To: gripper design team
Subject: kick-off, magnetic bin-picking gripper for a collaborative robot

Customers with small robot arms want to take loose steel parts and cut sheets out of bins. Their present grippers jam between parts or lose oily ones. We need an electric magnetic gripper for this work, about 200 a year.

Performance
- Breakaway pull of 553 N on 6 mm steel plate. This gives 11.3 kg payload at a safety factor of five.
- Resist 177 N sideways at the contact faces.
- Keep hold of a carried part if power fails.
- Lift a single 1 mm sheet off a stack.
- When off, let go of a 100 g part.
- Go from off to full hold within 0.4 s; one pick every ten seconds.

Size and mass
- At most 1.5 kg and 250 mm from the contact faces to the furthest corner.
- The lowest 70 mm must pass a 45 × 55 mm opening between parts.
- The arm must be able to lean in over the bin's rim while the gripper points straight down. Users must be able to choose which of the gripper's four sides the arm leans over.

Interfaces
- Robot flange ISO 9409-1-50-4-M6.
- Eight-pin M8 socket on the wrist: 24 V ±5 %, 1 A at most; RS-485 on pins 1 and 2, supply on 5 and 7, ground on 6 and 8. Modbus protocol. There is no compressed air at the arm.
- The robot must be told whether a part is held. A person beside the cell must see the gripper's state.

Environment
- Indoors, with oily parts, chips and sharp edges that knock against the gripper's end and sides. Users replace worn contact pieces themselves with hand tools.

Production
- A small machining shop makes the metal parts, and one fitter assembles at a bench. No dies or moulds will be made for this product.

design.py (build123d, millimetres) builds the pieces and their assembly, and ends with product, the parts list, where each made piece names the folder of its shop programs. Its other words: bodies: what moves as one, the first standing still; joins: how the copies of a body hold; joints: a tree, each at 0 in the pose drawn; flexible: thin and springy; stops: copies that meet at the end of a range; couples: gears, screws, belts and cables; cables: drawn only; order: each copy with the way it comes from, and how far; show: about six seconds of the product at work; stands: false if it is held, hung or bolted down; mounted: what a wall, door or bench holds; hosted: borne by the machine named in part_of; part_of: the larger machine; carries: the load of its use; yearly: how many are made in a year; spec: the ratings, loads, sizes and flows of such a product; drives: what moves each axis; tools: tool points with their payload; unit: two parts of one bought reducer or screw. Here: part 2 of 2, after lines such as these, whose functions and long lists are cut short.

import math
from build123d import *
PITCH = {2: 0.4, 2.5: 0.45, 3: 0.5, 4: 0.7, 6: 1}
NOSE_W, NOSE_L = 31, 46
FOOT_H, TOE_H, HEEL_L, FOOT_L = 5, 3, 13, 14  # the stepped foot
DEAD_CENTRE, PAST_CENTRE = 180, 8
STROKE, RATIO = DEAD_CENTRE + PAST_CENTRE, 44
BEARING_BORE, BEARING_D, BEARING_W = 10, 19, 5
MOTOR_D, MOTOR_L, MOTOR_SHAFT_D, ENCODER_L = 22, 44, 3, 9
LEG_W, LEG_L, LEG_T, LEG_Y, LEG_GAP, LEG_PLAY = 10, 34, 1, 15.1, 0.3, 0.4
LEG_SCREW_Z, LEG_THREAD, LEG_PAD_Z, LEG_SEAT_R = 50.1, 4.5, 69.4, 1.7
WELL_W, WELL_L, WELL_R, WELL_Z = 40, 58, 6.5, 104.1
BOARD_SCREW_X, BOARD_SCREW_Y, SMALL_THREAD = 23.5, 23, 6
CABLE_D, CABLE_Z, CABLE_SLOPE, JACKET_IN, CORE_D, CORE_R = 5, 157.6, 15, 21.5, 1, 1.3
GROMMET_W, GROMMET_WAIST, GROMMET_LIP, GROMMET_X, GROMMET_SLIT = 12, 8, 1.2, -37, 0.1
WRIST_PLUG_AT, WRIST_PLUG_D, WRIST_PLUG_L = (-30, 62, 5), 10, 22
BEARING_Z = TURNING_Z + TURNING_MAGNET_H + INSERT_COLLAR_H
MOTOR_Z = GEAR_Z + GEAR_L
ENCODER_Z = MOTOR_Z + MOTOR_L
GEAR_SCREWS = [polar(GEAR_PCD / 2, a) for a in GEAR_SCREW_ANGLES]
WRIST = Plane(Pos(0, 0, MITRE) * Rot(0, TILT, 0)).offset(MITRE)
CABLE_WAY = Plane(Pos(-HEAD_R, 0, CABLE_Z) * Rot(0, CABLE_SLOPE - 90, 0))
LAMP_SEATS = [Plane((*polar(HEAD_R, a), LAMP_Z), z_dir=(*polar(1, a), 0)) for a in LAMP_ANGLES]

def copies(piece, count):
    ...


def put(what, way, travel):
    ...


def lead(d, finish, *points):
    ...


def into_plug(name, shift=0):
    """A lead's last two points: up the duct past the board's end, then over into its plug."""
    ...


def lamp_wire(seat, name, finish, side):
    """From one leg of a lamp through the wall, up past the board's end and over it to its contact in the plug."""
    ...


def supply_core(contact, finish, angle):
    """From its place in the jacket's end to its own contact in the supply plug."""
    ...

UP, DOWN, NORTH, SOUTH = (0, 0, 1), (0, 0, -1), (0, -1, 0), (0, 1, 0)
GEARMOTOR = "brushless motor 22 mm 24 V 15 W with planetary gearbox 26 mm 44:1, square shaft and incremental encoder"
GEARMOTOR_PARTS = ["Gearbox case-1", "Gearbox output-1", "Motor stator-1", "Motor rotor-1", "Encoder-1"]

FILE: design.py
CONNECTORS = [("Supply", 1), ("Motor", 1), ("Encoder", 1), ("Sensor", 1), ("Sensor", 2), ("Lamp", 1), ("Lamp", 2)]

product = {
    "name": "Magnetic bin picking gripper E30 for a cobot",
    "yearly": 200,
    "pieces": {
        "Body": {"folder": "body", "material": "aluminium 6061-T6", "finish": "#dcdcde anodised"},
        "Adapter": {"folder": "adapter", "material": "aluminium 6061-T6", "finish": "#38383a anodised"},
        "Magnet housing": {"folder": "magnet_housing", "material": "mild steel S235", "finish": "nickel"},
        "Pole shoe": {"folder": "pole_shoe", "material": "mild steel S235", "finish": "nickel"},  # hard grit plated on the pole face
        "Armor floor": {"folder": "armor_floor", "material": "stainless steel 304", "finish": "stainless steel"},
        "Armor wall": {"folder": "armor_wall", "material": "stainless steel 304", "finish": "stainless steel"},
        "Closing disc": {"folder": "closing_disc", "material": "stainless steel 304", "finish": "stainless steel"},
        "Thrust washer": {"folder": "thrust_washer", "material": "acetal (POM)", "finish": "white plastic"},
        "Hex insert": {"folder": "hex_insert", "material": "stainless steel 303", "finish": "stainless steel"},
        "Stop arm": {"folder": "stop_arm", "material": "stainless steel 304", "finish": "stainless steel"},
        "Bearing cap": {"folder": "bearing_cap", "material": "aluminium 6061-T6", "finish": "aluminium"},
        "Motor flange": {"folder": "motor_flange", "material": "aluminium 6061-T6", "finish": "aluminium"},
        "Cover": {"folder": "cover", "material": "aluminium 5052-H32", "finish": "aluminium"},
        "Cable clamp": {"folder": "cable_clamp", "material": "aluminium 6061-T6", "finish": "aluminium"},
        "Gasket": {"folder": "gasket", "material": "foam", "finish": "black rubber"},  # closed-cell EPDM sponge
        "Control board": {"folder": "control_board", "material": "FR4", "finish": "green plastic"},
        "Sensor board": {"folder": "sensor_board", "material": "FR4", "finish": "green plastic"},
        # A magnet maker grinds both discs from one lot, and matches each pair's flux within 2 percent
        "Fixed magnet": {"bought": "neodymium disc magnet N42 29.9 x 11.3, diametrically magnetised, "
                                   "north within 2 degrees of its side groove", "finish": "nickel", "grams": 59},
        "Turning magnet": {"bought": "neodymium disc magnet N42 29.2 x 13.7 with 9 mm hexagon hole, diametrically magnetised, "
                                     "north within 2 degrees of the hole's cut corner", "finish": "nickel", "grams": 62},
        "Gearbox case": {"bought": GEARMOTOR, "finish": "stainless steel", "grams": 65,
                         "threads": [{"male": False, "d": 2.5, "pitch": PITCH[2.5], "from": [x, y, 0], "to": [x, y, SMALL_THREAD]}
                                     for x, y in GEAR_SCREWS]},
        "Gearbox output": {"bought": GEARMOTOR, "finish": "steel", "grams": 40},
        "Motor stator": {"bought": GEARMOTOR, "finish": "blackened steel", "grams": 66},
        "Motor rotor": {"bought": GEARMOTOR, "finish": "steel", "grams": 24},
        "Encoder": {"bought": GEARMOTOR, "finish": "black plastic", "grams": 6},
        "Bearing inner ring": {"bought": "BEARING 6800"},
        "Bearing outer ring": {"bought": "BEARING 6800"},
        "Bore snap ring": {"bought": "snap ring for bores SB 19", "finish": "blackened steel", "material": "spring steel",
                           "grams": 0.7, "flexible": True},
        "Shaft snap ring": {"bought": "snap ring for shafts SW 10", "finish": "blackened steel", "material": "spring steel",
                            "grams": 0.3, "flexible": True},
        "Wrist screw": {"bought": "ISO4762 M6x16", "finish": "stainless steel", "hosted": True},
        "Wrist dowel": {"bought": "ISO2338 6x10"},  # ground to g6
        "Head screw": {"bought": "ISO4762 M4x30"},
        "Body dowel": {"bought": "ISO2338 4x12"},
        "Neck screw": {"bought": "ISO10642 M4x8", "finish": "blackened steel"},
        "Neck pin": {"bought": "slotted spring pin ISO 8752 3 x 8", "finish": "stainless steel",
                     "material": "stainless spring steel 301", "grams": 0.3},
        "Shoe screw": {"bought": "ISO4762 M3x6", "finish": "stainless steel"},
        "Armor screw": {"bought": "ISO10642 M3x8", "finish": "stainless steel"},
        "Stop pin": {"bought": "ISO2338 3x10"},
        "Key pin": {"bought": "ISO2338 3x10"},
        "Flange dowel": {"bought": "ISO2338 2x10", "finish": "stainless steel"},
        "Flange screw": {"bought": "ISO4762 M2.5x20", "finish": "stainless steel"},
        "Gearbox screw": {"bought": "ISO4762 M2.5x8"},
        "Sensor screw": {"bought": "ISO7045 M2x4", "finish": "stainless steel"},
        "Board screw": {"bought": "ISO7045 M2.5x6"},
        "Clamp screw": {"bought": "ISO7380 M2.5x8"},
        "Cover screw": {"bought": "ISO7380 M2.5x6"},
        "Cover spacer": {"bought": "round spacer for M2.5, 4 x 2.7 x 1", "finish": "brass", "material": "brass C360", "grams": 0.06},
        "Supply socket": {"bought": "JST S6B-PH-K header, 2 A", "finish": "white plastic", "grams": 0.3},
        "Motor socket": {"bought": "JST S3B-PH-K header, 2 A", "finish": "white plastic", "grams": 0.3},
        "Encoder socket": {"bought": "JST SM08B-SRSS-TB header, 1 A", "finish": "white plastic", "grams": 0.2},
        "Sensor socket": {"bought": "JST SM04B-SRSS-TB header, 1 A", "finish": "white plastic", "grams": 0.1},
        "Lamp socket": {"bought": "JST SM02B-SURS-TF header, 0.5 A", "finish": "white plastic", "grams": 0.03},
        "Supply plug": {"bought": "JST PHR-6 keyed plug", "finish": "white plastic", "grams": 0.3},
        "Motor plug": {"bought": "JST PHR-3 keyed plug", "finish": "white plastic", "grams": 0.2},
        "Encoder plug": {"bought": "JST SHR-08V keyed plug", "finish": "white plastic", "grams": 0.1},
        "Sensor plug": {"bought": "JST SHR-04V keyed plug", "finish": "white plastic", "grams": 0.1},
        "Lamp plug": {"bought": "JST 02SUR-32S keyed plug", "finish": "white plastic", "grams": 0.02},
        "Blue LED": {"bought": "pre-wired flush panel LED with 4.2 mm head, blue, 3 V 10 mA", "finish": "#9db4d6 plastic", "grams": 0.2},
        "Green LED": {"bought": "pre-wired flush panel LED with 4.2 mm head, green, 2.1 V 10 mA", "finish": "#a3c7a8 plastic", "grams": 0.2},
        # The grommet is drawn as the head and the cable bend it
        "Grommet": {"bought": "slit U-shaped slide-in grommet for 5 mm cable", "finish": "black rubber", "material": "rubber NBR", "grams": 0.7},
        "Wrist plug": {"bought": "M8 right-angle female plug, 8-pin A-coded, 30 V 1.5 A, moulded on 5 mm PUR cable",
                       "finish": "black plastic", "grams": 8},
    },
    "bodies": {
        "frame": ["Body-1"],
        "magnet rotor": ["Turning magnet-1", "Hex insert-1", "Bearing inner ring-1", "Shaft snap ring-1", "Stop arm-1", "Gearbox output-1"],
        "motor rotor": ["Motor rotor-1"],
    },
    # Every screw is also locked with low-strength threadlocker
    "joins": [
        ["Closing disc-1", "Magnet housing-1", "glue"],
        ["Fixed magnet-1", "Magnet housing-1", "glue"],
        ["Turning magnet-1", "Hex insert-1", "glue"],
        ["Stop arm-1", "Hex insert-1", "glue"],  # the flats carry the torque, and retaining compound fills their play
        ["Key pin-1", "Magnet housing-1", "press"],
        ["Bearing inner ring-1", "Hex insert-1", "press"],  # k5, drawn at its nominal size
        ["Bearing outer ring-1", "Bearing cap-1", "press"],  # K7, a transition fit; shoulder and snap ring hold it
        ["Bore snap ring-1", "Bearing cap-1", "snap"],
        ["Shaft snap ring-1", "Hex insert-1", "snap"],
        ["Wrist dowel-1", "Adapter-1", "rests"],  # a slip fit, which the robot's wrist traps
        ["Blue LED-1", "Body-1", "glue"],
        ["Green LED-1", "Body-1", "glue"],
        *[[pin, "Motor flange-1", "press"] for pin in copies("Stop pin", 2)],
        *[[pin, "Body-1", "press"] for pin in copies("Body dowel", 2) + copies("Neck pin", 2)],
        *[[pin, "Magnet housing-1", "press"] for pin in copies("Neck pin", 2)],
        *[[f"{name} socket-{k}", "Control board-1", "solder"] for name, k in CONNECTORS],
        *[[f"{name} plug-{k}", f"{name} socket-{k}", "press"] for name, k in CONNECTORS],  # friction locks
    ],
    "joints": [
        {"name": "magnet", "type": "hinge", "on": "frame", "moves": "magnet rotor",
         "at": [0, 0, BEARING_Z + BEARING_W / 2], "axis": UP, "range": [0, STROKE]},
        {"name": "motor", "type": "hinge", "on": "frame", "moves": "motor rotor", "at": [0, 0, MOTOR_Z + 2], "axis": UP},
    ],
    "stops": [
        {"joint": "magnet", "at": 0, "between": ["Stop arm-1", "Stop pin-1"]},
        {"joint": "magnet", "at": STROKE, "between": ["Stop arm-1", "Stop pin-2"]},
    ],
    "couples": [{"follows": "motor", "drive": "magnet", "ratio": RATIO, "between": ["Motor rotor-1", "Gearbox output-1"], "unit": True}],
    # 37 mNm/A x 44 x 0.75: 0.85 Nm at 0.7 A, 1.6 Nm at the driver's 1.3 A limit; at 4,900 rpm the stroke takes 280 ms
    "drives": [{"joint": "magnet", "by": ["Motor stator-1", "Motor rotor-1"], "rated": 0.85, "peak": 1.6, "speed": 672, "brake": False}],
    "tools": [{"on": "Pole shoe-1", "at": [0, 0, 0], "payload_kg": 11.3}],
    # Rails: 24 V 1 A from the robot's wrist socket (M8 pins 5 and 7, ground 6 and 8), by the tool cable to J1, one core
    #   a contact, behind a fuse, a reverse diode and a surge diode; 5 V 0.6 A from the board's step-down converter;
    #   3.3 V 0.25 A from its linear regulator.
    # Motor: three-phase driver DRV8313 (2.5 A) on 24 V, J2, three-core flat lead of 0.2 mm2.
    # Encoder with commutation tracks: 5 V, to the controller's inputs, J3, eight-core flat lead.
    # North and south three-axis field sensors: 3.3 V, to the controller's I2C bus, J4 and J5, four-core flat leads.
    # Blue and green LED: 5 V, each by a transistor, J6 and J7, two wires each.
    # Modbus: M8 pins 1 and 2, past a TVS array at J1, to the fail-safe RS-485 transceiver; the cores of pins 3 and 4 are cut back.
    "cables": [
        supply_core(1, "grey plastic", 90),
        supply_core(2, "blue plastic", 30),
        supply_core(3, "#e0a0b0 plastic", 150),
        supply_core(4, "red plastic", 210),
        supply_core(5, "white plastic", 330),
        supply_core(6, "brown plastic", 270),
        lead(CABLE_D, "black rubber",  # 0.3 m outside the head
             (CABLE_WAY.offset(-JACKET_IN).origin, CABLE_WAY.z_dir),
             (CABLE_WAY.offset(GROMMET_LIP).origin, CABLE_WAY.z_dir),
             ((-58, 18, 160), (0, 1, -0.1)),
             ((-62, 102, 105), (0, 0.5, -1)),
             ((-56, 118, 50), (0.2, 0, -1)),
             (WRIST_PLUG_AT, NORTH)),
        lead(1.3, "red plastic", ((0, -MOTOR_D / 2, ENCODER_Z - 3), NORTH), *into_plug("Motor")),
        lead(1, "grey plastic", ((0, MOTOR_D / 2, ENCODER_Z + 3), SOUTH), *into_plug("Encoder")),
        *[lead(1, "grey plastic",
               ((0, side * (LEG_Y + LEG_T + 0.5), LEG_PAD_Z), UP),
               ((0, side * (LEG_Y + LEG_T + 0.5), WELL_Z), UP), *into_plug(name))
          for side, name in ((-1, "North sensor"), (1, "South sensor"))],
        lamp_wire(LAMP_SEATS[0], "Blue lamp", "blue plastic", -1),
        lamp_wire(LAMP_SEATS[0], "Blue lamp", "black plastic", 1),
        lamp_wire(LAMP_SEATS[1], "Green lamp", "green plastic", -1),
        lamp_wire(LAMP_SEATS[1], "Green lamp", "black plastic", 1),
    ],
    "order": [
        {"put": ["Magnet housing-1"]},
        put("Key pin-1", DOWN, 15),
        put("Closing disc-1", UP, 40),
        put("Fixed magnet-1", UP, 40),
        put("Thrust washer-1", UP, 30),
        {"group": "rotor", "steps": [
            {"put": ["Bearing cap-1"]},
            put(["Bearing outer ring-1", "Bearing inner ring-1"], DOWN, 10),
            put("Bore snap ring-1", DOWN, 10),
            put("Hex insert-1", DOWN, 15),
            put("Shaft snap ring-1", UP, 10),
            put("Stop arm-1", UP, 10),
            put("Turning magnet-1", DOWN, 20)]},
        put("@rotor", UP, 30),  # in the off position, where the magnets rest by themselves
        put("Flange dowel-1", UP, 15),
        {"group": "drive", "steps": [
            {"put": ["Motor flange-1"]},
            put(copies("Stop pin", 2), UP, 15),
            put(GEARMOTOR_PARTS, UP, 25),
            put(copies("Gearbox screw", 3), DOWN, 25)]},
        put("@drive", UP, 20),
        put(copies("Flange screw", 4), UP, 110),
        put("Sensor board-1", NORTH, 15),
        put("Sensor screw-1", NORTH, 15),
        put("Sensor board-2", SOUTH, 15),
        put("Sensor screw-2", SOUTH, 15),
        {"group": "body", "steps": [
            {"put": ["Body-1"]},
            put(copies("Body dowel", 2), UP, 15),
            put("Blue LED-1", LAMP_SEATS[0].z_dir, 10),  # plug first, into the empty head
            put("Green LED-1", LAMP_SEATS[1].z_dir, 10)]},
        put("@body", UP, 125),
        put(["Neck pin-1", "Neck screw-1"], NORTH, 15),  # for service, a tapping screw draws each hollow pin
        put(["Neck pin-2", "Neck screw-2"], SOUTH, 15),
        {"group": "board", "steps": [
            {"put": ["Control board-1"]},
            put([f"{name} socket-{k}" for name, k in CONNECTORS], UP, 10)]},
        put("@board", UP, 30),
        put(copies("Board screw", 4), UP, 30),
        {"put": ["Motor plug-1"], "path": [[0, -5.2, 0], [0, 0, 25]]},
        {"put": ["Sensor plug-1", "Lamp plug-1", "Lamp plug-2"], "path": [[0, -3.2, 0], [0, 0, 25]]},
        {"put": ["Encoder plug-1", "Sensor plug-2"], "path": [[0, 3.2, 0], [0, 0, 25]]},
        # The tool cable comes tested, with both plugs on: it is plugged in, then laid into its channel with the grommet round it
        {"put": ["Supply plug-1"], "path": [[-5.5, 0, 0], [0, 0, 25]]},
        put(["Grommet-1", "Wrist plug-1"], UP, 15),
        put("Cable clamp-1", UP, 10),
        put(copies("Clamp screw", 2), UP, 15),
        put("Gasket-1", UP, 15),
        put(copies("Cover spacer", 4), UP, 15),
        put("Cover-1", UP, 15),
        put(copies("Cover screw", 4), UP, 15),
        put("Armor floor-1", DOWN, 10),
        put("Pole shoe-1", NORTH, 25),
        put(["Shoe screw-1", "Shoe screw-2"], NORTH, 15),
        put("Pole shoe-2", SOUTH, 25),
        put(["Shoe screw-3", "Shoe screw-4"], SOUTH, 15),
        put("Armor wall-1", (-1, 0, 0), 15),
        put(["Armor screw-1", "Armor screw-2"], (-1, 0, 0), 15),
        put("Armor wall-2", (1, 0, 0), 15),
        put(["Armor screw-3", "Armor screw-4"], (1, 0, 0), 15),
        {"group": "adapter", "steps": [
            {"put": ["Adapter-1"]},
            put("Wrist dowel-1", WRIST.z_dir, 12),
            put(["Wrist screw-1", "Wrist screw-2"], -WRIST.z_dir, 45),
            put(["Wrist screw-3", "Wrist screw-4"], -WRIST.z_dir, 20)]},
        put("@adapter", UP, 20),  # the adapter is screwed to the robot first, and the body is lifted to it
        put(copies("Head screw", 4), DOWN, 50),
    ],
    "show": [
        {"light": True, "seconds": 0.5},
        {"move": {"magnet": 0.45 * DEAD_CENTRE}, "seconds": 1.5},
        {"move": {"magnet": STROKE}, "seconds": 1.5},
        {"light": True, "seconds": 1},
        {"move": {"magnet": 0}, "seconds": 1.5},
    ],
    "carries": [{"on": copies("Pole shoe", 2), "newtons": 553}],
    "stands": False,
    "mounted": ["Adapter-1"],
    "part_of": "collaborative robot",
    "spec": {
        "size": [None, None, 223.5],  # to the adapter's corner before its chamfer
        "grams": 1400, "volts": 24, "watts": 24,
        "mates": [["Adapter-1", "PCD 50"]],
        "loads": [{"on": "Pole shoe-1", "newtons": 177, "way": [1, 0, 0], "at": [0, -NOSE_L / 2 + FOOT_L / 2, 0]},
                  {"joint": "magnet", "newton_metres": 1.6}],
    },
}
